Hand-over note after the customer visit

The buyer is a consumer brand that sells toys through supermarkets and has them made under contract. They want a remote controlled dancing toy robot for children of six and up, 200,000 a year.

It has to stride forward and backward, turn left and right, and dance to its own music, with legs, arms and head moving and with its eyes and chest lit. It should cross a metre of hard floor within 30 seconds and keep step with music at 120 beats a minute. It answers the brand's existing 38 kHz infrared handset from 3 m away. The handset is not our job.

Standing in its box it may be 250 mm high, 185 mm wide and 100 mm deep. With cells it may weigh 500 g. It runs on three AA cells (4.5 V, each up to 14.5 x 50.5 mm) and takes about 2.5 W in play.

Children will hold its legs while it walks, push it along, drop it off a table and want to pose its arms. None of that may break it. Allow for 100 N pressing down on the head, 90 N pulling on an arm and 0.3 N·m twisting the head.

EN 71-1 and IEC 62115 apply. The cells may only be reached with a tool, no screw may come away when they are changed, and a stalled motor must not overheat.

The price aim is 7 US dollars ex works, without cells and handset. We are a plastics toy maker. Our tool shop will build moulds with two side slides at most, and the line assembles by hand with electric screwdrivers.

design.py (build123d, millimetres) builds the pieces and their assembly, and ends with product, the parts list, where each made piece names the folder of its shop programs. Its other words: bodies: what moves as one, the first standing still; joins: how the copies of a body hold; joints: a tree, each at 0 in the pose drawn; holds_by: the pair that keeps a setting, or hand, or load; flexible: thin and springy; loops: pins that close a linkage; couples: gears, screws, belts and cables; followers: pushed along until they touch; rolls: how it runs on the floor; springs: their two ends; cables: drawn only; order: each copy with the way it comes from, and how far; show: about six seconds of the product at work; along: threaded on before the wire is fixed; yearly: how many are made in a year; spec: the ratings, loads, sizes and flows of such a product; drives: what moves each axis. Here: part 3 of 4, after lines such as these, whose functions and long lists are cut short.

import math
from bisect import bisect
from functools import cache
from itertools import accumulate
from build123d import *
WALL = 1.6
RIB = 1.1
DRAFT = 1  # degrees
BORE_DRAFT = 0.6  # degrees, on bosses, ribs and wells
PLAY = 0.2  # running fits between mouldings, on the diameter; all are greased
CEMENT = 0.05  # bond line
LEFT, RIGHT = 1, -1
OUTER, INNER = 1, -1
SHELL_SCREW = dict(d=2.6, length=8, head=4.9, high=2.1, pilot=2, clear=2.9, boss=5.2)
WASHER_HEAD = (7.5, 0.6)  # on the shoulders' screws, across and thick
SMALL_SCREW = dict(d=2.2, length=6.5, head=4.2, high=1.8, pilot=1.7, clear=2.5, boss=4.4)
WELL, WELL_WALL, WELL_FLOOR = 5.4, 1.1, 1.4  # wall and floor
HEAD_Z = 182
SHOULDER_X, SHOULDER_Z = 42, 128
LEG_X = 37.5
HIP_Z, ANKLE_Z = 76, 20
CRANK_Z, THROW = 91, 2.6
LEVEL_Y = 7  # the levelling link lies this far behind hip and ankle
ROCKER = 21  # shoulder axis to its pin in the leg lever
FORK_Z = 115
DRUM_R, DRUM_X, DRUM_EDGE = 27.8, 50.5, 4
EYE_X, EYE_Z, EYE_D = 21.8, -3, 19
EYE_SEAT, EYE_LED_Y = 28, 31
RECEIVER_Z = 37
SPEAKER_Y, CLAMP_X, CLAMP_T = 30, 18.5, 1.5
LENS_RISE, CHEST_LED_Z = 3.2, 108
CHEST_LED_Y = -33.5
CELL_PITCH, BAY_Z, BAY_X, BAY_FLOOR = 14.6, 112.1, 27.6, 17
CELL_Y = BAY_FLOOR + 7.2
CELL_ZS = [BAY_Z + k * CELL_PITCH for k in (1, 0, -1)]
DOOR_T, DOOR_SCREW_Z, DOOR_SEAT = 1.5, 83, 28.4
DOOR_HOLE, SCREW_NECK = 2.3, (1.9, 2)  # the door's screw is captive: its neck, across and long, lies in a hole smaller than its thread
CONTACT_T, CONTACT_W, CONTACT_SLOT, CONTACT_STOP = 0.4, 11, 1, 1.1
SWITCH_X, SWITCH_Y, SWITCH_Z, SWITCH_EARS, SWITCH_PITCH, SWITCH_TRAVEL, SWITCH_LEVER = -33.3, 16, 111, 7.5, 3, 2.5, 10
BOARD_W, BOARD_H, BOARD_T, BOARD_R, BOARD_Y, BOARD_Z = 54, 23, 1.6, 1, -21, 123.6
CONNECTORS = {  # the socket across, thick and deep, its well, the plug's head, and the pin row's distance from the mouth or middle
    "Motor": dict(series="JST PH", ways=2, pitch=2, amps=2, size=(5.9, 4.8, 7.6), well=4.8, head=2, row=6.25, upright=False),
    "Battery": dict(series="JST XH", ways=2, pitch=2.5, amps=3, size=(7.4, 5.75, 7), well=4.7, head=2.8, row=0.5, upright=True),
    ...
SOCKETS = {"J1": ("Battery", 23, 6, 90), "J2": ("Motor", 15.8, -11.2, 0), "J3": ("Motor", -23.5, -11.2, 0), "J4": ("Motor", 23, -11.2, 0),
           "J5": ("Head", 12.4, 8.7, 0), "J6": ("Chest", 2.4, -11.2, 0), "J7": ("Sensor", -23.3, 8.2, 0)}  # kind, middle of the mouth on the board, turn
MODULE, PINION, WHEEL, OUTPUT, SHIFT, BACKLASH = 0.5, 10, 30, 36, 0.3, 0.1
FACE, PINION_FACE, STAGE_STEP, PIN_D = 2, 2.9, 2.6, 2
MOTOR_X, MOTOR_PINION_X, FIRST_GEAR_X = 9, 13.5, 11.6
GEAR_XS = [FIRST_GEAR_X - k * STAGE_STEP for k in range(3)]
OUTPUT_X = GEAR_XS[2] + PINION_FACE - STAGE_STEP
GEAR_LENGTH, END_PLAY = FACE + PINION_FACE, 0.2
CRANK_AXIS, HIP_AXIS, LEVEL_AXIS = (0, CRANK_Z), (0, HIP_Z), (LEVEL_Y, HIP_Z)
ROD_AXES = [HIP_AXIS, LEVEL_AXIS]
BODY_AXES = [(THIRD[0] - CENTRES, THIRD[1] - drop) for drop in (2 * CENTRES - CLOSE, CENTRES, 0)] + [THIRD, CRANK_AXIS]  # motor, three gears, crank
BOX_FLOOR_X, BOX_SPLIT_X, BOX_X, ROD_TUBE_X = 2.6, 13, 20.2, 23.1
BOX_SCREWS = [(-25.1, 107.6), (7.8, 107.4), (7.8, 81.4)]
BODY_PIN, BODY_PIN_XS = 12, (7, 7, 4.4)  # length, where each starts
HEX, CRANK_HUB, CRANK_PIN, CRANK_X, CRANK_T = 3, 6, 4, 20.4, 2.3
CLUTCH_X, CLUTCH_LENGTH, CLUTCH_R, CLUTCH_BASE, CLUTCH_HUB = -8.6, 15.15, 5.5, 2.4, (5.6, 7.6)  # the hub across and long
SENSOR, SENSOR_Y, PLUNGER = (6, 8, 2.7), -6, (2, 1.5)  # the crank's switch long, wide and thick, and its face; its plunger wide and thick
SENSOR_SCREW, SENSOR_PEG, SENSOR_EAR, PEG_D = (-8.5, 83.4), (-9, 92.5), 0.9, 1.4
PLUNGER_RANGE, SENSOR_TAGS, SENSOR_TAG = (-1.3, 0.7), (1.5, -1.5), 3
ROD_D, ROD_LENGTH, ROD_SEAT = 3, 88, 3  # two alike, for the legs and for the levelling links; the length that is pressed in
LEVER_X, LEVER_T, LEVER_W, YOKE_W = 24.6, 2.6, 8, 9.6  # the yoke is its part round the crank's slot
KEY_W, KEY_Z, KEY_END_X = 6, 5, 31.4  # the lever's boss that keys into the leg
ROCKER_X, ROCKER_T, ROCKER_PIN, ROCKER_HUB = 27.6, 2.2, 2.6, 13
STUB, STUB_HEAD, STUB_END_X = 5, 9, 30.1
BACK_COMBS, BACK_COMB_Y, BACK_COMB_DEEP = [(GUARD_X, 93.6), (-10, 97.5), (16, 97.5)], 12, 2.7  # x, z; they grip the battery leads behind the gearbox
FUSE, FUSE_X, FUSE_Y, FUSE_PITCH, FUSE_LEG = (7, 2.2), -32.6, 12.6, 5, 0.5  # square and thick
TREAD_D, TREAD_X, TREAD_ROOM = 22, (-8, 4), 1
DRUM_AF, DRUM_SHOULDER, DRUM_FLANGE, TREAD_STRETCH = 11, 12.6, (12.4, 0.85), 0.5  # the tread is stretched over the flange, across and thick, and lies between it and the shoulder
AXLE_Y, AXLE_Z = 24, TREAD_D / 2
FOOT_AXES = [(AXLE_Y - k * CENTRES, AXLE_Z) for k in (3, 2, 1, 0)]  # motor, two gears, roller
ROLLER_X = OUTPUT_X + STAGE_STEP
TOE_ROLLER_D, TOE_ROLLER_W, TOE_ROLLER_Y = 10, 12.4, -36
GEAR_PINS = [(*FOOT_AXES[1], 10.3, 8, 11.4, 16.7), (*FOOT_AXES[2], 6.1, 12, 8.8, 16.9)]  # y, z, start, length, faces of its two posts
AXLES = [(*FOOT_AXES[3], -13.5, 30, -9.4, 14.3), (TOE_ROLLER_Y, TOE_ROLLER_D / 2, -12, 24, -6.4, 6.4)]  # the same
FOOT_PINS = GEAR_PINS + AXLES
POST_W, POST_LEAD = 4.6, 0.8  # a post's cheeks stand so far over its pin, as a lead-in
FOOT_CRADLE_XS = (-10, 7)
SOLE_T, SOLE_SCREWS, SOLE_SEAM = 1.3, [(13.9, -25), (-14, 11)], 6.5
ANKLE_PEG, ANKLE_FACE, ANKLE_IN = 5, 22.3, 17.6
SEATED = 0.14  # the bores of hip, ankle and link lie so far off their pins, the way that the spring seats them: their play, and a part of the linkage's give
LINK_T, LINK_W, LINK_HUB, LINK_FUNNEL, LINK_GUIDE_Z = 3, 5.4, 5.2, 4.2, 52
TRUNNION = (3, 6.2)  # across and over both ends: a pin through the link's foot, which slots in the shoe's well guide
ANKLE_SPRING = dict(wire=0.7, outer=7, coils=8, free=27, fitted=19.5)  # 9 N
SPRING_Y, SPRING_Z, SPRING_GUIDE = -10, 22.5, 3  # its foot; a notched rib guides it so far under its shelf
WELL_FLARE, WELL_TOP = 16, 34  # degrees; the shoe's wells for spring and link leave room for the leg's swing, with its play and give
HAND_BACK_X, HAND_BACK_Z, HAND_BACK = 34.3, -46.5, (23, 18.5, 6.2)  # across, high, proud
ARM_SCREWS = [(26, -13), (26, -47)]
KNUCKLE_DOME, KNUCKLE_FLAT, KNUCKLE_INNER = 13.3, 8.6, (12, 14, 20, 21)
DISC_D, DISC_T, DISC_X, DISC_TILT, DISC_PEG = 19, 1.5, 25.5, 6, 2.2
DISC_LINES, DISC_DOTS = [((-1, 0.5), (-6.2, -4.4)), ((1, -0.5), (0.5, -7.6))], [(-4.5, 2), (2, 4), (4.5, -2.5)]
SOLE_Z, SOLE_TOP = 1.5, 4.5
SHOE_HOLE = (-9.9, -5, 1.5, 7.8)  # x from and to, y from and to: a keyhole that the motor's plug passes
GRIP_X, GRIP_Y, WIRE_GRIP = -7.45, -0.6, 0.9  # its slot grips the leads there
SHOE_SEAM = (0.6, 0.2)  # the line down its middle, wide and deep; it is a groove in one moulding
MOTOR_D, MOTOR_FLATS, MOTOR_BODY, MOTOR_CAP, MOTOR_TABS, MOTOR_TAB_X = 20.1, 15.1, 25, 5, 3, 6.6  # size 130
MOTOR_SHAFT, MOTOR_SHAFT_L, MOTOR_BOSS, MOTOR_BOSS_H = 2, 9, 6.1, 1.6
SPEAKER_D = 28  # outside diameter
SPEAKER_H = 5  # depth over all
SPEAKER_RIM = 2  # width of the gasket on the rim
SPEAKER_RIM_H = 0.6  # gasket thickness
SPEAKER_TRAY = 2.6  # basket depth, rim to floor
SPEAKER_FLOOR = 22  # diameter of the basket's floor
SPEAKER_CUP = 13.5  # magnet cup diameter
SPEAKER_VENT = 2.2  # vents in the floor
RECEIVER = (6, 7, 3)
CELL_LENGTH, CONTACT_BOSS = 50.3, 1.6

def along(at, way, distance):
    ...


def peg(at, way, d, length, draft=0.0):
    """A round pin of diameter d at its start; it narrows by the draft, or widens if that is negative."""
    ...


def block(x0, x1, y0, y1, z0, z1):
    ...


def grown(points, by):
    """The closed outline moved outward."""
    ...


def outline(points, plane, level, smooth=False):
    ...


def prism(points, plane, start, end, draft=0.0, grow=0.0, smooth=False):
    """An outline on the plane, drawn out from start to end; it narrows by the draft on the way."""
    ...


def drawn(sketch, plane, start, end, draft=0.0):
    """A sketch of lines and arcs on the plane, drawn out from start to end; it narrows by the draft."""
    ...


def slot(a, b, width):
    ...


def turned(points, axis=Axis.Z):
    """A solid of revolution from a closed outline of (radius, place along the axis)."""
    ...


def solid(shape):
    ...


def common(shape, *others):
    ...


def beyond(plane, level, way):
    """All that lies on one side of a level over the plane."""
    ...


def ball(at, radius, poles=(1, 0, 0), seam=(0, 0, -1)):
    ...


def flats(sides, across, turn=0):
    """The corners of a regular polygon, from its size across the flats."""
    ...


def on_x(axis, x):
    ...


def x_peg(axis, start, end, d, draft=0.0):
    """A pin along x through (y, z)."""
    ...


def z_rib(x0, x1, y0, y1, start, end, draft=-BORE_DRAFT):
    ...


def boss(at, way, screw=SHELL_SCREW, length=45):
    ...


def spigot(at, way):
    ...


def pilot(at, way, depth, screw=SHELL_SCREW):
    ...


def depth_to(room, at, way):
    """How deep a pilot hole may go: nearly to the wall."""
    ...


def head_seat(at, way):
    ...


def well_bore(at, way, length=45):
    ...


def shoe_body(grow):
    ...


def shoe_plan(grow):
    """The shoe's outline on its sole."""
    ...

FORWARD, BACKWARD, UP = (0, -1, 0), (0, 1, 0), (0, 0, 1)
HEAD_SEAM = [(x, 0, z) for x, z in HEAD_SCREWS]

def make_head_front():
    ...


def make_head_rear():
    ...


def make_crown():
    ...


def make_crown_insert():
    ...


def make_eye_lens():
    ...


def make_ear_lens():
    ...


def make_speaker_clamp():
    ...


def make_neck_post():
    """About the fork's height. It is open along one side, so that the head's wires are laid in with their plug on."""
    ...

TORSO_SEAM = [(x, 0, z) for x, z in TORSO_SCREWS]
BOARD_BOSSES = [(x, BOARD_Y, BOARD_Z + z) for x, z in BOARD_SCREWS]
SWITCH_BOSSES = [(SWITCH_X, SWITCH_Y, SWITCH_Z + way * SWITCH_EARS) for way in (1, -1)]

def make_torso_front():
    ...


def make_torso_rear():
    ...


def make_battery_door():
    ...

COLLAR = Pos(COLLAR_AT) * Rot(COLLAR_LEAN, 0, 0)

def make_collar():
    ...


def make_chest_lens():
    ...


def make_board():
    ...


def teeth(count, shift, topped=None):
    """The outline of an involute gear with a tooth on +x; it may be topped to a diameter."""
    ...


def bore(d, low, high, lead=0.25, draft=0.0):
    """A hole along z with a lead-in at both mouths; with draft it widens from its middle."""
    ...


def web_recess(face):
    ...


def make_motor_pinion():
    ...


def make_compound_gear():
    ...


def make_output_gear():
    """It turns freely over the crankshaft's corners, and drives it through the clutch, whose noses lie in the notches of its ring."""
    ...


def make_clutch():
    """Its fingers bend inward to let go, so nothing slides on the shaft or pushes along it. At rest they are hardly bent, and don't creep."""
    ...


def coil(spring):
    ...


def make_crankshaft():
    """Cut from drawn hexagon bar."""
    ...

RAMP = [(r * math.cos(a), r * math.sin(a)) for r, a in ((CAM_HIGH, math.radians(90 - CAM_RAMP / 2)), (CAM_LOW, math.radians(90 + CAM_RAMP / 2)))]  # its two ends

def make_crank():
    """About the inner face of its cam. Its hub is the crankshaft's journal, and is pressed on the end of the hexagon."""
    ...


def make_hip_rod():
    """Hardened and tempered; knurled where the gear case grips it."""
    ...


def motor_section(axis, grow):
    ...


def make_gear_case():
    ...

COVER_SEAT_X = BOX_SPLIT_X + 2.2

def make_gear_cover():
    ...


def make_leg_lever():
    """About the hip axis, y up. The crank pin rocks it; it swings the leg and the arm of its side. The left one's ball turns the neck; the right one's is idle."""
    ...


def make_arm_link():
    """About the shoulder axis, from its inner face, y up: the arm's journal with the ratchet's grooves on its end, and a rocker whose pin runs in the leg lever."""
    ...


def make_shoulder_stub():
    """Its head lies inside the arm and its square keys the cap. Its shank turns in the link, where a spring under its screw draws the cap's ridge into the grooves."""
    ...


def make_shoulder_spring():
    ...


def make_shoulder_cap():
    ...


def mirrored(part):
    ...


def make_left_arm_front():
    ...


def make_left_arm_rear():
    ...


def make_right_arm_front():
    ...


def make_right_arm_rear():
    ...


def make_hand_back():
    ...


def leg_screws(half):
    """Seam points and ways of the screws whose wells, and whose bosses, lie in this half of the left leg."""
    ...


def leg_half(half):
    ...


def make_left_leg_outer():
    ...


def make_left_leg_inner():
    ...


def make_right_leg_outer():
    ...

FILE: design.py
def make_right_leg_inner():
    return mirrored(leg_half(INNER))


DISC_FACE = Plane((0, 0, 0), (1, 0, 0), (0, math.sin(math.radians(DISC_TILT)), math.cos(math.radians(DISC_TILT))))


@cache
def make_ankle_disc():
    """About its peg, y up; it leans with the side plate."""
    with BuildPart() as disc:
        with BuildSketch(DISC_FACE.offset(CEMENT)):
            Circle(DISC_D / 2)
        extrude(amount=DISC_T, taper=DISC_TILT + 4)
        with BuildSketch(DISC_FACE.offset(DISC_T - 0.4)):
            for a, b in DISC_LINES:
                add(slot(a, b, 1))
            add(slot(DISC_LINES[0][0], DISC_LINES[1][0], 1))
            with Locations(*DISC_DOTS):
                Circle(0.6)
        extrude(amount=1, mode=Mode.SUBTRACT)
        add(peg((0, 0, 0.5), (0, 0, -1), DISC_PEG, 3.4))
    return disc.part


@cache
def make_level_link():
    """About its eye, y up. It is a strut: its round foot stands in the shoe's well. Its hub reaches the knuckle's inner face, with a funnel for the rod."""
    length, r, end = HIP_Z - ANKLE_Z, (ROD_D + PLAY) / 2, -KNUCKLE_FLAT
    with BuildPart() as link:
        with BuildSketch():
            SlotCenterPoint((0, -length / 2), (0, 0), LINK_W)
            Circle(r + 1.7)
        extrude(amount=LINK_T / 2, both=True)
        add([peg((0, 0, end), UP, LINK_HUB - 0.1, KNUCKLE_FLAT - 1, -BORE_DRAFT), peg((0, -length, -TRUNNION[1] / 2), UP, *TRUNNION)])
        add(turned([(0, end), (LINK_FUNNEL / 2, end), (r + 0.08, end + 1.4), (r, 0), (r, LINK_T), (0, LINK_T)]).translate((0, SEATED, 0)), mode=Mode.SUBTRACT)
    return link.part


def make_ankle_spring():
    return coil(ANKLE_SPRING)


# ======== Feet

SOLE_SCREW_SEAM = [(x, y, SOLE_SEAM) for x, y in SOLE_SCREWS]
FLOOR_Z = SOLE_Z + SOLE_T


def ankle_hole(half, grow=0.0):
    return x_peg((0, ANKLE_Z - SEATED), half * (ANKLE_IN - 1.4 - grow), half * 40, ANKLE_PEG + 0.12 + 2 * grow, -BORE_DRAFT)


def ankle_pad(half):
    """A flat on the shoe's side, for the leg's peg."""
    face = drawn(slot((0, 0), (0, ANKLE_Z), ANKLE_PEG + 3.6), Plane.YZ, half * 18.5, half * 24, 2)
    return common(face, z_rib(-ANKLE_FACE - 0.2, ANKLE_FACE + 0.2, -10, 10, 0, 30, BORE_DRAFT))


def keyhole(grow=0.0):
    (x0, x1, y0, y1), grip = SHOE_HOLE, WIRE_GRIP / 2 + grow
    return block(x0 - grow, x1 + grow, y0 - grow, y1 + grow, 28, WELL_TOP) + block(GRIP_X - grip, GRIP_X + grip, GRIP_Y - 1.2 - grow, y0, 28, WELL_TOP)


def link_well(grow=0.0):
    r, z, lean = (LINK_W + PLAY) / 2 + grow, ANKLE_Z + SEATED, math.radians(WELL_FLARE)
    low, high = (r * math.cos(lean), z - r * math.sin(lean)), (r / math.cos(lean) + (WELL_TOP - z) * math.tan(lean), WELL_TOP)
    with BuildSketch() as well:
        with Locations((LEVEL_Y, z)):
            Circle(r)
        Polygon(*((LEVEL_Y + y, level) for y, level in (low, high, (-high[0], high[1]), (-low[0], low[1]))), align=None)
    (d, long), half = TRUNNION, LINK_T / 2 + PLAY + grow
    seat = drawn(slot((LEVEL_Y, z), (LEVEL_Y, z + 1), d + PLAY + 2 * grow), Plane.YZ, -long, long) + z_rib(-long, long, LEVEL_Y - (d + PLAY) / 2 - grow, LEVEL_Y + (d + PLAY) / 2 + grow, z + 0.5, WELL_TOP)
    reach = long / 2 + PLAY + grow
    return common(drawn(well.sketch, Plane.YZ, -long, long), z_rib(-half, half, -10, 25, z - r - 1, WELL_TOP)) + common(seat, z_rib(-reach, reach, -10, 25, z - r - 1, WELL_TOP))


def spring_well(grow=0.0):
    return peg((0, SPRING_Y, SPRING_Z - grow), UP, ANKLE_SPRING["outer"] + 0.3 + 1.6 * grow, WELL_TOP - SPRING_Z + grow, -WELL_FLARE)

def pin_ribs():
    """Ribs of the shoe that close the pins' seats. Those on the axles carry the robot: they lie along them, and run on into the shoe's sides."""
    spans = [(y, z, span) for y, z, start, _, inner, outer in GEAR_PINS for span in ((start - 1, inner - 0.3), (outer + 0.3, 23))]
    spans += [(y, z, span) for (y, z, _, _, inner, _), outer in zip(AXLES, (ROLLER_X + FACE + 0.3, TOE_ROLLER_W / 2 + 0.2)) for span in ((-23, inner - 0.3), (outer + 0.3, 23))]
    return [z_rib(*span, y - RIB / 2, y + RIB / 2, z + PIN_D / 2 + 0.02, 36) for y, z, span in spans]


@cache
def make_shoe():
    (motor_y, motor_z), (seam, deep) = FOOT_AXES[0], SHOE_SEAM
    with BuildPart() as room:
        add(shoe_body(-WALL))
        add([boss(at, UP) for at in SOLE_SCREW_SEAM], mode=Mode.SUBTRACT)
        add([z_rib(x - RIB / 2, x + RIB / 2, motor_y - 4, motor_y + 3, motor_z + MOTOR_FLATS / 2 + 0.02, 36) for x in FOOT_CRADLE_XS], mode=Mode.SUBTRACT)  # on the motor
        add(pin_ribs(), mode=Mode.SUBTRACT)
        add([link_well(SOLE_T), spring_well(SOLE_T)], mode=Mode.SUBTRACT)
    with BuildPart() as shoe:
        add(shoe_body(0))
        add(block(-seam / 2, seam / 2, -60, 60, 0, WELL_TOP) - shoe_body(-deep), mode=Mode.SUBTRACT)
        add([ankle_pad(half) for half in (OUTER, INNER)])
        add(room.part, mode=Mode.SUBTRACT)
        add(beyond(Plane.XY, SOLE_TOP, -1), mode=Mode.SUBTRACT)
        add([ankle_hole(half) for half in (OUTER, INNER)], mode=Mode.SUBTRACT)
        add([spigot(at, UP) for at in SOLE_SCREW_SEAM])
        add([pilot(at, UP, depth_to(shoe_body(-WALL), at, UP) - 1) for at in SOLE_SCREW_SEAM], mode=Mode.SUBTRACT)
        add([link_well(), spring_well(), keyhole()], mode=Mode.SUBTRACT)
    return solid(shoe.part)


def sole_body(grow):
    low = SOLE_Z - grow * SOLE_T / WALL
    return Solid.make_loft([outline(shoe_plan(grow - 1.3 * (1 + grow / 2)), Plane.XY, low, True), outline(shoe_plan(grow), Plane.XY, SOLE_TOP - grow, True)], ruled=True)


def roller_windows(grow=0.0):
    spans = [(TREAD_X[0] - TREAD_ROOM, TREAD_X[1] + TREAD_ROOM, AXLE_Y, 8), (-TOE_ROLLER_W / 2 - 0.1, TOE_ROLLER_W / 2 + 0.1, TOE_ROLLER_Y, 5.1)]
    return [block(x0 - grow, x1 + grow, y - half - grow, y + half + grow, SOLE_Z - 0.3, FLOOR_Z + 0.1) for x0, x1, y, half in spans]


@cache
def make_sole():
    motor_y, motor_z = FOOT_AXES[0]
    base, back = FLOOR_Z - 0.3, MOTOR_X - MOTOR_BODY
    with BuildPart() as sole:
        add(sole_body(0))
        add(sole_body(-WALL), mode=Mode.SUBTRACT)
        add([z_rib(x - RIB / 2, x + RIB / 2, motor_y - MOTOR_D / 2 - 1.5, motor_y + MOTOR_D / 2 + 1.5, motor_z - 0.5, base) for x in FOOT_CRADLE_XS])  # the motor's cradle
        add(drawn(motor_section(FOOT_AXES[0], 0.02), Plane.YZ, back, MOTOR_X), mode=Mode.SUBTRACT)
        add([z_rib(back - 0.08 - RIB, back - 0.08, motor_y - 4, motor_y + 4, motor_z - 4, base), z_rib(MOTOR_X + 0.1, MOTOR_X + 0.1 + RIB, motor_y - 5, motor_y + 5, motor_z - 0.3, base)])
        add(x_peg(FOOT_AXES[0], MOTOR_X - 1, MOTOR_X + 2, MOTOR_BOSS + 0.1), mode=Mode.SUBTRACT)
        for y, z, start, length, inner, outer in FOOT_PINS:  # posts with a seat for each end of each pin
            add([z_rib(*span, y - POST_W / 2, y + POST_W / 2, z + PIN_D / 2 + POST_LEAD, base) for span in ((start - 1, inner), (outer, start + length + 1))])
        for (y, z), x, pin in zip(FOOT_AXES[2:], (GEAR_XS[1] + GEAR_LENGTH, ROLLER_X + FACE), FOOT_PINS[1:]):  # thrust ribs that reach past the next wheel
            add(z_rib(x + END_PLAY + 0.05, pin[5] + 0.5, y + 1.1, y + POST_W / 2 - 0.1, z + 0.5, base))
        for y, z, start, length, inner, outer in FOOT_PINS:
            top, r = z + PIN_D / 2, PIN_D / 2 + 0.02
            add(drawn(slot((y, z), (y, z + 3), 2 * r), Plane.YZ, start - 0.1, start + length + 0.1), mode=Mode.SUBTRACT)
            add([z_rib(a, b, y - r, y + r, z, FLOOR_Z, BORE_DRAFT) for a, b in ((start - 0.1, inner - 1.3), (outer + 1.3, start + length + 0.1)) if b - a > 1.2], mode=Mode.SUBTRACT)  # cored out
            add(prism([(y - r, top), (y + r, top), (y + r + POST_LEAD, top + 1), (y - r - POST_LEAD, top + 1)], Plane.YZ, start - 1.2, start + length + 1.2), mode=Mode.SUBTRACT)
        add([peg(at, (0, 0, -1), WELL + 2 * WELL_WALL, SOLE_SEAM - base, -BORE_DRAFT) for at in SOLE_SCREW_SEAM])
        add([well_bore(at, UP) for at in SOLE_SCREW_SEAM], mode=Mode.SUBTRACT)
        add(roller_windows(), mode=Mode.SUBTRACT)
    return solid(sole.part)


DRUM_LENGTH = ROLLER_X - AXLES[0][4] - END_PLAY


def tread_groove(grow=0.0):
    """The room between the roller's shoulder and its flange; the sides lean for the mould."""
    low, high = (x - ROLLER_X for x in TREAD_X)
    return turned(grown([(DRUM_AF / 2 - 0.5, low + 0.02), (DRUM_AF / 2 - 0.5, high - 0.02), (2 * DRUM_AF, high + 0.7), (2 * DRUM_AF, low - 0.7)], grow))


@cache
def make_drive_roller():
    """The last gear of the foot drive, with an eight-sided drum that keys the tread."""
    (low, high), (flange, thick) = (x - ROLLER_X for x in TREAD_X), DRUM_FLANGE
    with BuildPart() as roller:
        add([peg((0, 0, high - 0.5), UP, DRUM_SHOULDER, 1 - high, -DRAFT), peg((0, 0, low + 0.2), (0, 0, -1), flange + 0.1, thick + 0.2, 10)])
        add(tread_groove(), mode=Mode.SUBTRACT)
        add(prism(flats(8, DRUM_AF), Plane.XY, high + 0.5, low - 0.5))
        extrude(teeth(WHEEL, -SHIFT), FACE, dir=UP)
        add(peg((0, 0, -DRUM_LENGTH - 1), UP, DRUM_AF - 2.3, DRUM_LENGTH + 1, 0.7), mode=Mode.SUBTRACT)
        add(peg((0, 0, -DRUM_LENGTH), UP, PIN_D + 2.3, DRUM_LENGTH + 0.5, -0.7))
        add([bore(PIN_D + 0.12, -DRUM_LENGTH, FACE, draft=BORE_DRAFT), web_recess(FACE)], mode=Mode.SUBTRACT)
    return roller.part


@cache
def make_tread():
    r, wide = TREAD_D / 2, TREAD_X[1] - TREAD_X[0]
    with BuildPart() as tread:
        add(turned([(0, 0), (r - 0.8, 0), (r - 0.1, 0.7), (r, wide / 2), (r - 0.1, wide - 0.7), (r - 0.8, wide), (0, wide)]))
        add(prism(flats(8, DRUM_AF - TREAD_STRETCH), Plane.XY, wide + 0.5, -0.5, BORE_DRAFT, 0.07), mode=Mode.SUBTRACT)  # stretched on
    return tread.part


@cache
def make_toe_roller():
    r, half = TOE_ROLLER_D / 2, TOE_ROLLER_W / 2
    with BuildPart() as roller:
        add(turned([(0, -half), (2.1, -half), (2.2, -0.7), (r - 1.35, -0.7), (r - 1.25, -half + 0.4), (r - 0.12, -half + 0.4), (r, 0),
                    (r - 0.12, half - 0.4), (r - 1.25, half - 0.4), (r - 1.35, 0.7), (2.2, 0.7), (2.1, half), (0, half)]))
        add(bore(PIN_D + PLAY, -half, half, draft=BORE_DRAFT), mode=Mode.SUBTRACT)
    return roller.part


# ======== Bought parts

@cache
def make_screw(d, length, head, high):
    with BuildPart() as screw:
        add(turned([(0, -length), (0.25, -length), (d / 2, -length + 0.8 * d), (d / 2, 0), (head / 2, 0), (head / 2, 0.55 * high), (0.34 * head, high), (0, high)]))
        with BuildSketch(Plane.XY.offset(high)):
            Rectangle(0.55 * head, 0.55)
            Rectangle(0.55, 0.55 * head)
        extrude(amount=-0.55 * high, mode=Mode.SUBTRACT)
    return screw.part


def make_door_screw():
    neck, long = SCREW_NECK
    with BuildPart() as screw:
        add(make_screw(*(SHELL_SCREW[size] for size in ("d", "length", "head", "high"))))
        add(turned([(neck / 2, -long), (SHELL_SCREW["d"], -long), (SHELL_SCREW["d"], 0), (neck / 2, 0)]), mode=Mode.SUBTRACT)
    return screw.part


def make_shoulder_screw():
    across, thick = WASHER_HEAD
    with BuildPart() as screw:
        add(make_screw(*(SHELL_SCREW[size] for size in ("d", "length", "head", "high"))))
        Cylinder(across / 2, thick, align=(Align.CENTER, Align.CENTER, Align.MIN))
    return screw.part


@cache
def make_pin(length):
    with BuildPart() as pin:
        Cylinder(PIN_D / 2, length, align=(Align.CENTER, Align.CENTER, Align.MIN))
        chamfer(pin.edges().filter_by(GeomType.CIRCLE), 0.2)
    return pin.part


def make_motor():
    with BuildPart() as motor:
        extrude(motor_section((0, 0), 0), MOTOR_CAP - MOTOR_BODY)
        fillet(motor.faces().sort_by(Axis.Z)[-1].edges(), 0.9)
        add(drawn(motor_section((0, 0), -0.5), Plane.XY, MOTOR_CAP - MOTOR_BODY, -MOTOR_BODY))
        add([peg((0, 0, 0), UP, MOTOR_BOSS, MOTOR_BOSS_H), peg((0, 0, -MOTOR_BODY), (0, 0, -1), MOTOR_BOSS, MOTOR_TABS / 2)])
        Cylinder(MOTOR_SHAFT / 2 + 0.02, 2 * MOTOR_BOSS_H + 2, mode=Mode.SUBTRACT)
        with Locations(*((way * MOTOR_TAB_X, 0, -MOTOR_BODY) for way in (1, -1))):
            Box(0.4, 2, MOTOR_TABS, align=(Align.CENTER, Align.CENTER, Align.MAX))
    return motor.part


def make_motor_shaft():
    with BuildPart() as shaft:
        add(peg((0, 0, -MOTOR_BOSS_H - 0.9), UP, MOTOR_SHAFT, MOTOR_SHAFT_L + MOTOR_BOSS_H + 0.9))
        chamfer(shaft.edges().group_by(Axis.Z)[-1], 0.2)
    return shaft.part


def make_speaker_basket():
    a, b, g = SPEAKER_D / 2 - SPEAKER_RIM - 0.8, SPEAKER_FLOOR / 2, -SPEAKER_RIM_H
    with BuildPart() as basket:
        with BuildSketch(Plane.XZ):  # 0.5 mm sheet, pressed to a tray with a flat rim
            with BuildLine():
                Polyline((0, -SPEAKER_TRAY), (b, -SPEAKER_TRAY), (a, g), (SPEAKER_D / 2, g), (SPEAKER_D / 2, g - 0.5), (a + 0.5, g - 0.5), (b + 0.4, -SPEAKER_TRAY - 0.5), (0, -SPEAKER_TRAY - 0.5), close=True)
            make_face()
        revolve(axis=Axis.Z)
        with PolarLocations((SPEAKER_CUP + SPEAKER_FLOOR) / 4, 6):
            Cylinder(SPEAKER_VENT / 2, 100, mode=Mode.SUBTRACT)
        with Locations((0, 0, -SPEAKER_H)):
            Cylinder(SPEAKER_CUP / 2, SPEAKER_H - SPEAKER_TRAY, align=(Align.CENTER, Align.CENTER, Align.MIN))  # the magnet in its cup
        fillet(basket.edges().group_by(Axis.Z)[0], 0.5)
    return basket.part


def make_speaker_cone():
    a, g, c = SPEAKER_D / 2 - SPEAKER_RIM, -SPEAKER_RIM_H, SPEAKER_CUP * 0.36
    roll, low = 0.07 * SPEAKER_D, -SPEAKER_TRAY + 0.6
    with BuildPart() as cone:
        with BuildSketch(Plane.XZ):  # rim, roll, cone and dome: one curve drawn twice, 0.25 mm apart
            with BuildLine():
                for up in (0, 0.25):
                    Line((a - 0.02, g + up), (a - 0.8, g + up))
                    ThreePointArc((a - 0.8, g + up), (a - 0.8 - roll / 2, g + up + 0.1 * roll), (a - 0.8 - roll, g + up))
                    Line((a - 0.8 - roll, g + up), (c, low + up))
                    ThreePointArc((c, low + up), (c / 2, low + up + 0.19 * c), (0, low + up + 0.25 * c))
                Line((a - 0.02, g), (a - 0.02, g + 0.25))
                Line((0, low + 0.25 * c), (0, low + 0.25 * c + 0.25))
            make_face()
        revolve(axis=Axis.Z)
    return cone.part


def make_speaker_gasket():
    with BuildPart() as gasket:
        Cylinder(SPEAKER_D / 2, SPEAKER_RIM_H, align=(Align.CENTER, Align.CENTER, Align.MAX))
        Cylinder(SPEAKER_D / 2 - SPEAKER_RIM, SPEAKER_RIM_H, align=(Align.CENTER, Align.CENTER, Align.MAX), mode=Mode.SUBTRACT)
    return gasket.part


def make_speaker_terminals():
    wide = (SPEAKER_FLOOR - SPEAKER_CUP) / 2 - 0.6
    with BuildPart() as terminals:
        with Locations((0, -(SPEAKER_FLOOR + SPEAKER_CUP) / 4, -SPEAKER_TRAY - 0.5)):
            Box(SPEAKER_CUP * 0.38, wide, 0.6, align=(Align.CENTER, Align.CENTER, Align.MAX))
        with Locations((-SPEAKER_CUP * 0.1, -(SPEAKER_FLOOR + SPEAKER_CUP) / 4, -SPEAKER_TRAY - 1.1), (SPEAKER_CUP * 0.1, -(SPEAKER_FLOOR + SPEAKER_CUP) / 4, -SPEAKER_TRAY - 1.1)):
            Cylinder(min(wide, SPEAKER_CUP * 0.2) * 0.4, 0.2, align=(Align.CENTER, Align.CENTER, Align.MAX))  # solder
    return terminals.part


def make_led():
    with BuildPart() as led:
        add([peg((0, 0, 0), UP, 3.8, 1), peg((0, 0, 0), UP, 3, 3.66), ball((0, 0, 3.66), 1.5, UP, (1, 0, 0)), block(-1.5, 1.5, -0.25, 0.25, -4, 0)])
    return led.part


def make_receiver():
    wide, long, thick = RECEIVER
    with BuildPart() as receiver:
        add([block(-wide / 2, wide / 2, -long / 2, long / 2, 0, thick), ball((0, 0, thick), 2.2, UP, (1, 0, 0))])
        add([block(x - 0.25, x + 0.25, 2.6, 3, -4, 0.5) for x in (-2.3, 0, 2.3)])
    return receiver.part


def make_cell():
    with BuildPart() as cell:
        add(turned([(0, 0), (6.75, 0), (7.15, 0.5), (7.15, 48.6), (6.75, 49.1), (2.55, 49.1), (2.55, CELL_LENGTH), (0, CELL_LENGTH)]))
    return cell.part


def contact(poles, tag):
    """A plate on z = 0 with a boss for a cell's plus and a conical spring for its minus; x is along the row of cells, -y into the bay."""
    long, low = len(poles) * CELL_PITCH - 1.4, -CONTACT_W / 2
    with BuildPart() as plate:
        add(block(-long / 2, long / 2, low, -low, 0, CONTACT_T))
        add([block(way * (len(poles) * CELL_PITCH - CONTACT_STOP - 0.06) / 2, way * (long / 2 - 0.8), -2, 2, 0, CONTACT_SLOT + 0.08) for way in (1, -1)])  # barbs
        for k, pole in enumerate(poles):
            at = ((k - (len(poles) - 1) / 2) * CELL_PITCH, 0, 0)
            reach = 2 * BAY_X - CONTACT_BOSS - CELL_LENGTH + 0.3
            add(peg(at, UP, 5, CONTACT_BOSS, 20) if pole > 0 else turned([(4, 0), (4.5, 0), (2.6, reach), (2.1, reach)], Axis(at, UP)))
        if tag:
            add(block(-1.5, 1.5, low - 6.5, low, 0, CONTACT_T))
    return plate.part


def make_plus_contact():
    return contact([1], True)


def make_minus_contact():
    return contact([-1], True)


def make_bridge_contact():
    return contact([1, -1], False)


def plug_nose(kind):
    """What a plug has inside its socket: a body and the rib that keys it."""
    (wide, thick, _), well = CONNECTORS[kind]["size"], CONNECTORS[kind]["well"]
    return [(wide / 2 - 0.5, -thick / 2 + 0.5, thick / 2 - 0.5, -well), (0.6, 0, thick / 2 - 0.2, -well)]


@cache
def make_socket(kind):
    """Its mouth lies on z = 0."""
    wide, thick, deep = CONNECTORS[kind]["size"]
    with BuildPart() as socket:
        Box(wide, thick, deep, align=(Align.CENTER, Align.CENTER, Align.MAX))
        add([block(-half, half, low, high, floor, 1) for half, low, high, floor in plug_nose(kind)], mode=Mode.SUBTRACT)
    return socket.part


@cache
def make_plug(kind):
    wide, thick, _ = CONNECTORS[kind]["size"]
    with BuildPart() as plug:
        Box(wide - 0.1, thick - 0.3, CONNECTORS[kind]["head"], align=(Align.CENTER, Align.CENTER, Align.MIN))
        add([block(-half - 0.01, half + 0.01, low - 0.01, high + 0.01, floor, 0.5) for half, low, high, floor in plug_nose(kind)])
    return plug.part


def make_switch_body():
    with BuildPart() as body:
        add([block(-5.4, 5.4, -2.85, 2.85, -5, 0), block(-9.75, 9.75, -2.85, 2.85, -0.4, 0), *(block(x - 0.3, x + 0.3, -0.8, 0.8, -8, -5) for x in (-SWITCH_PITCH, 0, SWITCH_PITCH))])
        add([peg((way * SWITCH_EARS, 0, -1), UP, 2.3, 2) for way in (1, -1)], mode=Mode.SUBTRACT)
        Box(2.5 + SWITCH_TRAVEL + 0.1, 2.2, 4, mode=Mode.SUBTRACT)
    return body.part


def make_switch_lever():
    with BuildPart() as lever:
        add(block(-1.25, 1.25, -1, 1, -1.95, SWITCH_LEVER))
    return lever.part


def on_sensor(spot):
    return spot[0] - SENSOR_Y, spot[1] - CRANK_Z


def plunger_shape(back, front, grow):
    """Stem and head of the crank switch's plunger, moved so far each way."""
    (wide, thick), middle = PLUNGER, SENSOR[2] / 2
    low, high = middle - thick / 2 - grow, middle + thick / 2 + grow
    return [block(back - 2.3, front - 1.5, -wide + 0.4 - grow, wide - 0.4 + grow, low, high), block(-2, front + PLUNGER_TIP - wide / 2, -wide / 2 - grow, wide / 2 + grow, low, high)]


RAMP_SLOPE = (RAMP[0][1] - RAMP[1][1]) / (RAMP[0][0] - RAMP[1][0])
PLUNGER_TIP = -SENSOR_Y - (RAMP[0][1] - RAMP_SLOPE * RAMP[0][0]) - PLUNGER[0] / 2 * (math.hypot(1, RAMP_SLOPE) - 1)  # it rests halfway up a ramp


def make_sensor_body():
    """About the middle of its face, on its mounting side; the plunger points to +x."""
    (long, wide, thick), screw = SENSOR, on_sensor(SENSOR_SCREW)
    with BuildPart() as body:
        add([block(-long, 0, -wide / 2, wide / 2, 0, thick), drawn(slot((screw[0], -wide / 2), screw, SMALL_SCREW["boss"]), Plane.XY, 0, SENSOR_EAR), peg((*on_sensor(SENSOR_PEG), -1), UP, PEG_D, 1.2)])
        add([block(-long - SENSOR_TAG, -long, y - 0.5, y + 0.5, thick / 2 - 0.15, thick / 2 + 0.15) for y in SENSOR_TAGS])
        add([*plunger_shape(*PLUNGER_RANGE, 0.05), peg((*screw, -1), UP, SMALL_SCREW["clear"] - 0.2, 3)], mode=Mode.SUBTRACT)
    return body.part


def make_sensor_plunger():
    wide, thick = PLUNGER
    with BuildPart() as plunger:
        add([*plunger_shape(0, 0, 0), peg((PLUNGER_TIP - wide / 2, 0, (SENSOR[2] - thick) / 2), UP, wide, thick)])
    return plunger.part


FUSE_AT = (FUSE_X, FUSE_Y, CELL_ZS[0] - FUSE_PITCH / 2)


def make_fuse():
    """One leg is soldered to the plus contact's tag; the other is bent down to the switch's top pin. Each ends in its pad of solder."""
    (square, thick), reach, pad = FUSE, -BAY_X - FUSE_X, 2.6
    pin = Vector(SWITCH_X, SWITCH_Y - 5.4 - pad / 2, SWITCH_Z + SWITCH_PITCH + 0.3) - FUSE_AT
    bends = [Vector(0, 0, -FUSE_PITCH / 2), Vector(square / 2 + 0.8, 0, -FUSE_PITCH / 2), Vector(square / 2 + 0.8, pin.Y + 1, -square + 1), pin + (0, 0, 2), pin + (0, 0, FUSE_LEG / 2)]
    with BuildPart() as fuse:
        Box(square, thick, square)
        fillet(fuse.edges(), 0.8)
        add([peg((0, 0, FUSE_PITCH / 2), (1, 0, 0), FUSE_LEG, reach - FUSE_LEG / 2), block(reach - FUSE_LEG, reach, -0.4, pad - 0.4, (FUSE_PITCH - pad) / 2, (FUSE_PITCH + pad) / 2)])
        add([peg(a, b - a, FUSE_LEG, (b - a).length) for a, b in zip(bends, bends[1:])])
        add([*(ball(bend, FUSE_LEG / 2 + 0.05) for bend in bends[1:-1]), block(pin.X - 0.8, pin.X + 0.8, pin.Y - pad / 2, pin.Y + pad / 2, pin.Z, pin.Z + FUSE_LEG)])
    return fuse.part


# ======== Places

HANDS = {LEFT: "left", RIGHT: "right"}
HEAD = Pos(0, 0, HEAD_Z)


def on_axis(axis, x, angle=0, hand=LEFT):
    """The piece's z lies along x, outward on that hand; its y is up."""
    return Location(Plane(on_x(axis, x), (0, hand, 0), (hand, 0, 0))) * Rot(0, 0, angle)


def facing(at, way, across=(1, 0, 0)):
    return Location(Plane(at, across, way))


def driven_in(at, way):
    return Location(Plane(origin=at, z_dir=-Vector(way)))


def shoulder(hand):
    return Pos(hand * SHOULDER_X, 0, SHOULDER_Z)


def foot(hand):
    return Pos(hand * LEG_X, 0, 0)


def meshed(axes, last_teeth, last_angle):
    """How each gear of a train is turned so that its teeth stand in the gaps of the next."""
    angles, count = [last_angle], last_teeth
    for pinion, wheel in zip(axes[-2::-1], axes[:0:-1]):
        line = math.degrees(math.atan2(wheel[1] - pinion[1], wheel[0] - pinion[0]))
        angles.insert(0, line - count / PINION * (angles[0] - line - 180 - 180 / count))
        count = WHEEL
    return angles


def contact_place(hand, z, flip=1):
    return facing((hand * BAY_X, CELL_Y, z), (-hand, 0, 0), (0, 0, hand * flip))


BODY_ANGLES, FOOT_ANGLES = meshed(BODY_AXES, OUTPUT, 90), meshed(FOOT_AXES, WHEEL, 0)
DRIVES = [(Pos(), BODY_AXES, BODY_ANGLES), *((foot(hand), FOOT_AXES, FOOT_ANGLES) for hand in HANDS)]
SWITCH = facing((SWITCH_X, SWITCH_Y, SWITCH_Z), BACKWARD, UP)
CRANK_SWITCH = on_axis((SENSOR_Y, CRANK_Z), BOX_X)
BOARD = facing((0, BOARD_Y, BOARD_Z), BACKWARD, (-1, 0, 0))
SPEAKER = HEAD * facing((0, SPEAKER_Y, 0), BACKWARD, (-1, 0, 0))
CLAMP_Y = SPEAKER_Y - SPEAKER_RIM_H - 0.5
LEVER_SEAT_X = KEY_END_X + 1.3
CELL_X = BAY_X - CONTACT_BOSS - CELL_LENGTH

SHELL_SCREWS = {
    "head": [HEAD * driven_in(head_seat(at, FORWARD), FORWARD) for at in HEAD_SEAM],
    "torso": [driven_in(head_seat(at, FORWARD), FORWARD) for at in TORSO_SEAM],
    **{f"{name} arm": [shoulder(hand) * driven_in(head_seat(at := (hand * x, 0, z), FORWARD), FORWARD) for x, z in ARM_SCREWS] for hand, name in HANDS.items()},
    **{f"{name} {part}": [foot(hand) * driven_in(head_seat(at, Vector(way) * hand), Vector(way) * hand) for at, way in leg_screws(half)[0]]
       for hand, name in HANDS.items() for part, half in (("knuckle", OUTER), ("shin", INNER))},
    **{f"{name} sole": [foot(hand) * driven_in(head_seat(at, UP), UP) for at in SOLE_SCREW_SEAM] for hand, name in HANDS.items()},
}
SMALL_SCREWS = {
    "speaker": [HEAD * driven_in((hand * CLAMP_X, CLAMP_Y - CLAMP_T, 0), BACKWARD) for hand in HANDS],
    "board": [driven_in(along(at, BACKWARD, BOARD_T), FORWARD) for at in BOARD_BOSSES],
    "switch": [driven_in(along(at, FORWARD, 0.4), BACKWARD) for at in SWITCH_BOSSES],
    "gearbox": [driven_in(on_x(axis, COVER_SEAT_X), (-1, 0, 0)) for axis in BOX_SCREWS],
    "sensor": [driven_in(on_x(SENSOR_SCREW, BOX_X + SENSOR_EAR), (-1, 0, 0))],
    **{f"{name} lever": [driven_in((hand * LEVER_SEAT_X, 0, HIP_Z + KEY_Z), (-hand, 0, 0))] for hand, name in HANDS.items()},
}


def screws(*uses):
    """The names of the screws for these uses."""
    names = {}
    for piece, table in (("Shell screw", SHELL_SCREWS), ("Small screw", SMALL_SCREWS)):
        for use, first in zip(table, accumulate((len(places) for places in table.values()), initial=1)):
            names[use] = [f"{piece}-{first + k}" for k in range(len(table[use]))]
    return [name for use in uses for name in names[use]]


def socket_place(name):
    """A socket stands on the board, or lies on it with its mouth downward."""
    kind, x, y, turn = SOCKETS[name]
    _, thick, deep = CONNECTORS[kind]["size"]
    return BOARD * (Pos(x, y, BOARD_T + deep) * Rot(0, 0, turn) if CONNECTORS[kind]["upright"] else Pos(x, y, BOARD_T + thick / 2) * Rot(90, 0, 0))


def socket_places(kind):
    return [socket_place(name) for name in SOCKETS if SOCKETS[name][0] == kind]


def foot_pins(*which):
    return [foot(hand) * on_axis(FOOT_PINS[k][:2], FOOT_PINS[k][2]) for hand in HANDS for k in which]


if __name__ == "__main__":
    shell_screw, small_screw = (make_screw(s["d"], s["length"], s["head"], s["high"]) for s in (SHELL_SCREW, SMALL_SCREW))
    motor, motor_shaft, led, cell, bridge = make_motor(), make_motor_shaft(), make_led(), make_cell(), make_bridge_contact()
    assembly = Compound(children=[
        Pos() * make_torso_front(),  # Torso front-1
        Pos() * make_torso_rear(),  # Torso rear-1
        COLLAR * make_collar(),  # Collar-1
        Pos() * make_chest_lens(),  # Chest lens-1
        Pos() * make_battery_door(),  # Battery door-1
        driven_in((0, DOOR_SEAT + WELL_FLOOR, DOOR_SCREW_Z), FORWARD) * make_door_screw(),  # Door screw-1
        BOARD * make_board(),  # Main board-1
        *[place * make_socket("Motor") for place in socket_places("Motor")],  # Motor socket
        *[place * make_plug("Motor") for place in socket_places("Motor")],  # Motor plug
        *[place * make_socket("Battery") for place in socket_places("Battery")],  # Battery socket
        *[place * make_plug("Battery") for place in socket_places("Battery")],  # Battery plug
        *[place * make_socket("Head") for place in socket_places("Head")],  # Head socket
        *[place * make_plug("Head") for place in socket_places("Head")],  # Head plug
        *[place * make_socket("Chest") for place in socket_places("Chest")],  # Chest socket
        *[place * make_plug("Chest") for place in socket_places("Chest")],  # Chest plug
        *[place * make_socket("Sensor") for place in socket_places("Sensor")],  # Sensor socket
        *[place * make_plug("Sensor") for place in socket_places("Sensor")],  # Sensor plug
        SWITCH * make_switch_body(),  # Slide switch-1
        SWITCH * Pos(SWITCH_TRAVEL / 2, 0, 0) * make_switch_lever(),  # Slide switch lever-1
        Pos(FUSE_AT) * make_fuse(),  # Resettable fuse-1
        contact_place(RIGHT, CELL_ZS[0]) * make_plus_contact(),  # Plus contact-1
        contact_place(LEFT, CELL_ZS[2]) * make_minus_contact(),  # Minus contact-1
        *[contact_place(hand, BAY_Z + hand * CELL_PITCH / 2, hand) * bridge for hand in HANDS],  # Bridge contact
        *[on_axis((CELL_Y, z), hand * CELL_X, 0, hand) * cell for z, hand in zip(CELL_ZS, (RIGHT, LEFT, RIGHT))],  # Cell
        Pos() * make_gear_case(),  # Gear case-1
        Pos() * make_gear_cover(),  # Gear cover-1
        *[on_axis(axis, 0) * make_hip_rod() for axis in ROD_AXES],  # Hip rod
        *[place * on_axis(axes[0], MOTOR_X) * motor for place, axes, _ in DRIVES],  # Motor
        *[place * on_axis(axes[0], MOTOR_X) * motor_shaft for place, axes, _ in DRIVES],  # Motor shaft
        *[place * on_axis(axes[0], MOTOR_PINION_X, angles[0]) * make_motor_pinion() for place, axes, angles in DRIVES],  # Motor pinion
        *[place * on_axis(axes[k + 1], x, angles[k + 1]) * make_compound_gear() for place, axes, angles in DRIVES for k, x in enumerate(GEAR_XS[:len(axes) - 2])],  # Compound gear
        *[place * make_pin(BODY_PIN) for place in (*(on_axis(axis, x) for axis, x in zip(BODY_AXES[1:4], BODY_PIN_XS)), *foot_pins(1))],  # Gear pin
        on_axis(CRANK_AXIS, OUTPUT_X, 90) * make_output_gear(),  # Output gear-1
        on_axis(CRANK_AXIS, CLUTCH_X, 90) * make_clutch(),  # Slip clutch-1
        on_axis(CRANK_AXIS, 0, 90) * make_crankshaft(),  # Crankshaft-1
        *[on_axis(CRANK_AXIS, hand * CRANK_X, hand * 90, hand) * make_crank() for hand in HANDS],  # Crank
        CRANK_SWITCH * make_sensor_body(),  # Crank switch-1
        CRANK_SWITCH * make_sensor_plunger(),  # Crank switch plunger-1
        HEAD * make_head_front(),  # Head front-1
        HEAD * make_head_rear(),  # Head rear-1
        HEAD * make_crown(),  # Crown strip-1
        HEAD * make_crown_insert(),  # Crown lens-1
        *[HEAD * Pos(hand * EYE_X, 0, EYE_Z) * Rot(0, 90 - 90 * hand, 0) * make_eye_lens() for hand in HANDS],  # Eye lens
        *[on_axis((0, HEAD_Z), hand * DRUM_X, 0, hand) * make_ear_lens() for hand in HANDS],  # Ear lens
        *[facing(at, FORWARD) * led for at in (*((hand * EYE_X, 1 - EYE_LED_Y, HEAD_Z + EYE_Z) for hand in HANDS), (0, 1 + CHEST_LED_Y, CHEST_LED_Z))],  # LED
        HEAD * Pos(0, 0, RECEIVER_Z) * make_receiver(),  # Infrared receiver-1
        SPEAKER * make_speaker_basket(),  # Speaker basket-1
        SPEAKER * make_speaker_cone(),  # Speaker cone-1
        SPEAKER * make_speaker_gasket(),  # Speaker gasket-1
        SPEAKER * make_speaker_terminals(),  # Speaker terminals-1
        HEAD * facing((0, CLAMP_Y, 0), FORWARD) * make_speaker_clamp(),  # Speaker clamp-1
        Pos(0, 0, FORK_Z) * make_neck_post(),  # Neck post-1
        shoulder(LEFT) * make_left_arm_front(),  # Left arm front-1
        shoulder(LEFT) * make_left_arm_rear(),  # Left arm rear-1
        shoulder(RIGHT) * make_right_arm_front(),  # Right arm front-1
        shoulder(RIGHT) * make_right_arm_rear(),  # Right arm rear-1
        *[shoulder(hand) * Rot(0, 0, 90 - 90 * hand) * make_shoulder_cap() for hand in HANDS],  # Shoulder cap
        *[shoulder(hand) * on_axis((0, 0), 0, 0, hand) * make_shoulder_stub() for hand in HANDS],  # Shoulder stub
        *[on_axis((0, SHOULDER_Z), hand * ROCKER_X, 0, hand) * make_arm_link() for hand in HANDS],  # Arm link
        *[on_axis((0, SHOULDER_Z), hand * STUB_END_X, 0, hand) * make_shoulder_spring() for hand in HANDS],  # Shoulder spring
        *[driven_in((hand * STUB_END_X, 0, SHOULDER_Z), (hand, 0, 0)) * make_shoulder_screw() for hand in HANDS],  # Shoulder screw
        *[shoulder(hand) * on_axis((0, HAND_BACK_Z), hand * HAND_BACK_X, 0, hand) * make_hand_back() for hand in HANDS],  # Hand back
        foot(LEFT) * make_left_leg_outer(),  # Left leg outer-1
        foot(LEFT) * make_left_leg_inner(),  # Left leg inner-1
        foot(RIGHT) * make_right_leg_outer(),  # Right leg outer-1
        foot(RIGHT) * make_right_leg_inner(),  # Right leg inner-1

        *[on_axis(HIP_AXIS, hand * LEVER_X, 0, hand) * make_leg_lever() for hand in HANDS],  # Leg lever
        *[foot(hand) * on_axis((0, ANKLE_Z), way * DISC_X, 0, way) * make_ankle_disc() for hand in HANDS for way in (hand, -hand)],  # Ankle disc
        *[foot(hand) * on_axis(LEVEL_AXIS, 0, 0, hand) * make_level_link() for hand in HANDS],  # Levelling link
        *[foot(hand) * Pos(0, SPRING_Y, SPRING_Z) * make_ankle_spring() for hand in HANDS],  # Ankle spring
        *[foot(hand) * make_shoe() for hand in HANDS],  # Shoe
        *[foot(hand) * make_sole() for hand in HANDS],  # Sole
        *[foot(hand) * on_axis(FOOT_AXES[-1], ROLLER_X) * make_drive_roller() for hand in HANDS],  # Drive roller
        *[foot(hand) * on_axis(FOOT_AXES[-1], TREAD_X[0]) * make_tread() for hand in HANDS],  # Tread
        *[foot(hand) * on_axis(AXLES[1][:2], 0) * make_toe_roller() for hand in HANDS],  # Toe roller
        *[place * make_pin(FOOT_PINS[0][3]) for place in foot_pins(0)],  # Short gear pin
        *[place * make_pin(FOOT_PINS[2][3]) for place in foot_pins(2)],  # Drive axle
        *[place * make_pin(FOOT_PINS[3][3]) for place in foot_pins(3)],  # Toe axle
        *[place * shell_screw for places in SHELL_SCREWS.values() for place in places],  # Shell screw
        *[place * small_screw for places in SMALL_SCREWS.values() for place in places],  # Small screw
    ])


# ======== The product

def made(name, material, finish):
    return name, {"folder": name.lower().replace(" ", "_"), "material": material, "finish": finish}


WHITE, BLACK, RED, NATURAL = "white plastic", "black plastic", "#c8141a translucent plastic", "#f0ead8 plastic"
MOTOR_NAME, SWITCH_NAME = "small brushed DC motor 130, 6 V, 12500 rpm, knurled shaft, with varistor", f"slide switch SPDT with mounting ears 19.5 x 5.7, 2 A 30 V, lever {SWITCH_LEVER}"
SPEAKER_NAME, SENSOR_NAME = "small loudspeaker 28 x 5, 8 ohm, 0.5 W", "detector switch SPST with spring plunger, ear and solder tags, 8 x 6 x 2.7, 0.1 A 30 V"
SPEAKER_PARTS = [f"Speaker {part}-1" for part in ("basket", "cone", "gasket", "terminals")]
PAIRS = [(f"{kind} socket-{k}", f"{kind} plug-{k}", kind) for kind in CONNECTORS for k in range(1, len(socket_places(kind)) + 1)]
CONTACTS = ["Plus contact-1", "Minus contact-1", "Bridge contact-1", "Bridge contact-2"]
X_AXIS, PLUS_X, MINUS_X, DOWN = [1, 0, 0], [1, 0, 0], [-1, 0, 0], [0, 0, -1]
HIP_SWING = math.degrees(math.asin(THROW / (CRANK_Z - HIP_Z)))
ARM_SWING = math.degrees(math.asin((SHOULDER_Z - HIP_Z) / ROCKER * math.sin(math.radians(HIP_SWING)))) - HIP_SWING
NECK_SWING = math.degrees(math.atan((FORK_Z - HIP_Z) * math.sin(math.radians(HIP_SWING)) / LEVER_X))
MOTOR_RATED, MOTOR_STALL, MOTOR_RPM, MESH_EFFICIENCY = 0.0005, 0.0022, 7000, 0.9  # on 4.5 V through its fuse: N m, N m, under load, of each mesh
TREAD_SPEED = 150  # mm a second, the most that the controller asks: 50 of walking and 89 of stride; the motors could give twice that
SIDES = [(hand, name, k) for k, (hand, name) in enumerate(HANDS.items(), 1)]


def hinge(name, on, at, axis=X_AXIS, swing=None, moves=None):
    return {"name": name, "type": "hinge", "on": on, "moves": moves or name, "at": list(at), "axis": axis, **({"range": [-round(swing, 1), round(swing, 1)]} if swing else {})}


def train(name, number):
    """The bodies of a drive's motor shaft and compound gears, with their copies."""
    counts = [len(axes) - 2 for _, axes, _ in DRIVES]
    return {f"{name} motor": [f"Motor shaft-{number}", f"Motor pinion-{number}"], **{f"{name} gear {k}": [f"Compound gear-{sum(counts[:number - 1]) + k}"] for k in range(1, counts[number - 1] + 1)}}


def train_joints(name, on, axes, x):
    return [hinge(body, on, on_x(axis, x + at)) for body, axis, at in zip(train(name, 1), axes[:-1], (MOTOR_PINION_X + FACE, *(at + PINION_FACE for at in GEAR_XS)))]


def train_couples(name, number, last, last_gear, last_teeth):
    stages = [*((body, copies[-1]) for body, copies in train(name, number).items()), (last, last_gear)]
    return [{"follows": a, "drive": b, "ratio": -(last_teeth if b == last else WHEEL) / PINION, "between": [pinion, wheel]} for (a, pinion), (b, wheel) in zip(stages, stages[1:])][::-1]


def drive(joint, number, ratio, slip=math.inf, limit=math.inf):
    gain = ratio * MESH_EFFICIENCY ** (len(DRIVES[number - 1][1]) - 1)
    return {"joint": joint, "by": [f"Motor-{number}", f"Motor shaft-{number}"], "rated": round(MOTOR_RATED * gain, 4), "peak": round(min(MOTOR_STALL * gain, slip), 3), "speed": round(min(MOTOR_RPM * 6 / ratio, limit))}


def put(copies, way=None, travel=30, **more):
    return {"put": [copies] if isinstance(copies, str) else copies, **({"from": list(way), "travel": travel} if way else {}), **more}


def group(name, *steps):
    return {"group": name, "steps": list(steps)}


def motor_group(number):
    return group(f"motor {number}", put([f"Motor-{number}", f"Motor shaft-{number}"]), put(f"Motor pinion-{number}", PLUS_X, 8))


def foot_steps(name, k):
    gears = [(f"Compound gear-{2 * k + 2}", f"Short gear pin-{k}"), (f"Compound gear-{2 * k + 3}", f"Gear pin-{k + 3}")]
    return [motor_group(k + 1),
            group(f"{name} gear set", put(f"Drive roller-{k}"), put(f"Tread-{k}", MINUS_X, 16), put(f"Drive axle-{k}", PLUS_X, 35), *(step for gear, pin in gears[::-1] for step in (put(gear, PLUS_X, 10), put(pin, PLUS_X, 16))),
                  put(f"@motor {k + 1}", MINUS_X, 12)),
            group(f"{name} toe set", put(f"Toe roller-{k}"), put(f"Toe axle-{k}", PLUS_X, 25)),
            # the motor comes with its leads and plug on; the plug goes up through the shoe's keyhole, and later out through the knuckle
            group(f"{name} foot", put(f"Sole-{k}"), put(f"@{name} gear set", UP), put(f"@{name} toe set", UP), put(f"Shoe-{k}", UP, 35), put(screws(f"{name} sole"), DOWN, 15),
                  put(f"Levelling link-{k}", UP, 20), put(f"Ankle spring-{k}", UP, 15))]


def leg_steps(hand, name, k):
    out, back = [hand, 0, 0], [-hand, 0, 0]
    return [*foot_steps(name, k),
            group(f"{name} leg", put(f"{name.title()} leg inner-1"), put(f"Leg lever-{k}", back, 10), put(screws(f"{name} lever"), out, 15), put(f"@{name} foot", out, 50), put(f"{name.title()} leg outer-1", out),
                  put(screws(f"{name} knuckle"), out, 20), put(screws(f"{name} shin"), back), put(f"Ankle disc-{2 * k - 1}", out, 8), put(f"Ankle disc-{2 * k}", back, 8))]


def arm_steps(hand, name, k):
    out, back = [hand, 0, 0], [-hand, 0, 0]
    return [group(f"{name} arm", put(f"{name.title()} arm front-1"), put(f"Shoulder stub-{k}", BACKWARD, 12), put(f"{name.title()} arm rear-1", BACKWARD, 15), put(screws(f"{name} arm"), BACKWARD, 25),
                  put(f"Hand back-{k}", out, 8), put(f"Shoulder cap-{k}", back), put(f"Arm link-{k}", back, 16), put(f"Shoulder spring-{k}", back, 12), put(f"Shoulder screw-{k}", back, 15))]


def plug_steps(*kinds):
    """A lying socket's plug comes in over the levers, the head's under the neck's flange."""
    ways = {"Motor": [[0, 0, -5.5], [0, 6, 0], [0, 0, 13], [0, 40, 0]], "Chest": [[0, 0, -3], [0, 45, 0]], "Head": [[0, 3, 0], [0, 0, -8], [0, 40, 0]]}
    return [put(plug, path=ways.get(kind, [[0, 45, 0]])) for kind in kinds for _, plug, its in PAIRS if its == kind]


# Supply: three AA cells, 4.5 V, 2 A at most -> resettable fuse on the plus contact -> slide switch -> J1 -> reverse-polarity transistor -> the one rail.
# The switch cuts everything. Power leads are 26 AWG, signal leads 30 AWG; all are soldered to their parts beforehand, and cut to the length drawn
#   body motor, 0.53 A stalled         bridge U2, 1.8 A; 0.2 A resettable fuse F1     J2, red and black
#   left foot motor, 0.53 A stalled    bridge U3, 1.8 A; 0.2 A resettable fuse F2     J3, red and black, through hip and ankle
#   right foot motor, 0.53 A stalled   bridge U4, 1.8 A; 0.2 A resettable fuse F3     J4, red and black, through hip and ankle
#   eye LEDs, 10 mA each               transistor Q2, R2 and R3                       J5, yellow and white, through the neck
#   speaker, 0.35 A at its peaks       voice chip U5, bridge Q3 to Q6                 J5, blue, through the neck
#   infrared receiver, 1 mA            U1's input, filtered supply                    J5, red, black and green, through the neck
#   chest LED, 10 mA                   transistor Q2, R4                              J6, yellow and white
#   crank switch, 0.1 mA               U1's input, with its own pull-up               J7, grey
POWER, SIGNAL, BEND = 1, 0.8, 3.3  # diameters of the leads; bend radius in diameters
LED_LEAD, BUNDLE = 1.27, 0.95  # from an LED's axis; pitch of the leads in the neck


def wire(colour, d, *route):
    """A lead along its corners, each (body, x, y, z), with every corner rounded."""
    spots = [Vector(corner[1:]) for corner in route]
    ways = [(b - a).normalized() for a, b in zip(spots, spots[1:])]
    through = [(route[0][0], spots[0], ways[0])]
    for corner, spot, a, b in zip(route[1:], spots[1:], ways, ways[1:]):
        cut = max(BEND * d * math.tan(math.radians(a.get_angle(b) / 2)), 2)
        through += [(corner[0], spot - a * cut, a), (corner[0], spot + b * cut, b)]
    through.append((route[-1][0], spots[-1], ways[-1]))
    return {"d": d, "finish": f"{colour} plastic", "through": [[body, [round(v, 2) for v in at], [round(v, 3) for v in way]] for body, at, way in through]}


def plug_ways(name):
    """Where the leads leave a plug, from pin 1 on."""
    sheet = CONNECTORS[SOCKETS[name][0]]
    return [tuple((socket_place(name) * Pos((k - (sheet["ways"] - 1) / 2) * sheet["pitch"], 0, sheet["head"])).position) for k in range(sheet["ways"])]


def on(body, *spots, shift=0):
    return [(body, x + shift, y, z) for x, y, z in spots]


def battery_leads():
    """Along the bay's floor through the back's combs, then in a loop inside the guard, which lets the back lie open while it is plugged in."""
    plus, minus = plug_ways("J1")
    y, (red_x, red_z), (black_x, black_z) = BACK_COMB_Y + 2.1, *BACK_COMBS[:2]

    def loop(x, z, pin):
        return [(x, y, z), (x, -7, z + 5), (x, -7, 109), (x, 11, 114), (x, 11, pin[2]), (pin[0], -3, pin[2]), pin]
    return [wire("red", POWER, *on("torso", (SWITCH_X + 0.9, SWITCH_Y - 5.8, SWITCH_Z), (SWITCH_X + 2.4, SWITCH_Y - 5.8, SWITCH_Z - 3), (red_x - 7.4, y - 3.2, 101), (red_x - 5, y, red_z), *loop(red_x + 4, red_z, plus))),
            wire("black", POWER, *on("torso", (BAY_X - CONTACT_T / 2, y, black_z), *loop(black_x - 6, black_z, minus)))]


def body_motor_leads():
    (motor_y, motor_z), tab_x = BODY_AXES[0], MOTOR_X - MOTOR_BODY - MOTOR_TABS + 0.6
    return [wire(colour, POWER, *on("torso", pin, (*pin[:2], 104), (tab_x, y := motor_y + way * MOTOR_TAB_X, 93), (tab_x, y, motor_z + 1)))
            for colour, pin, way in zip(("red", "black"), plug_ways("J2"), (1, -1))]
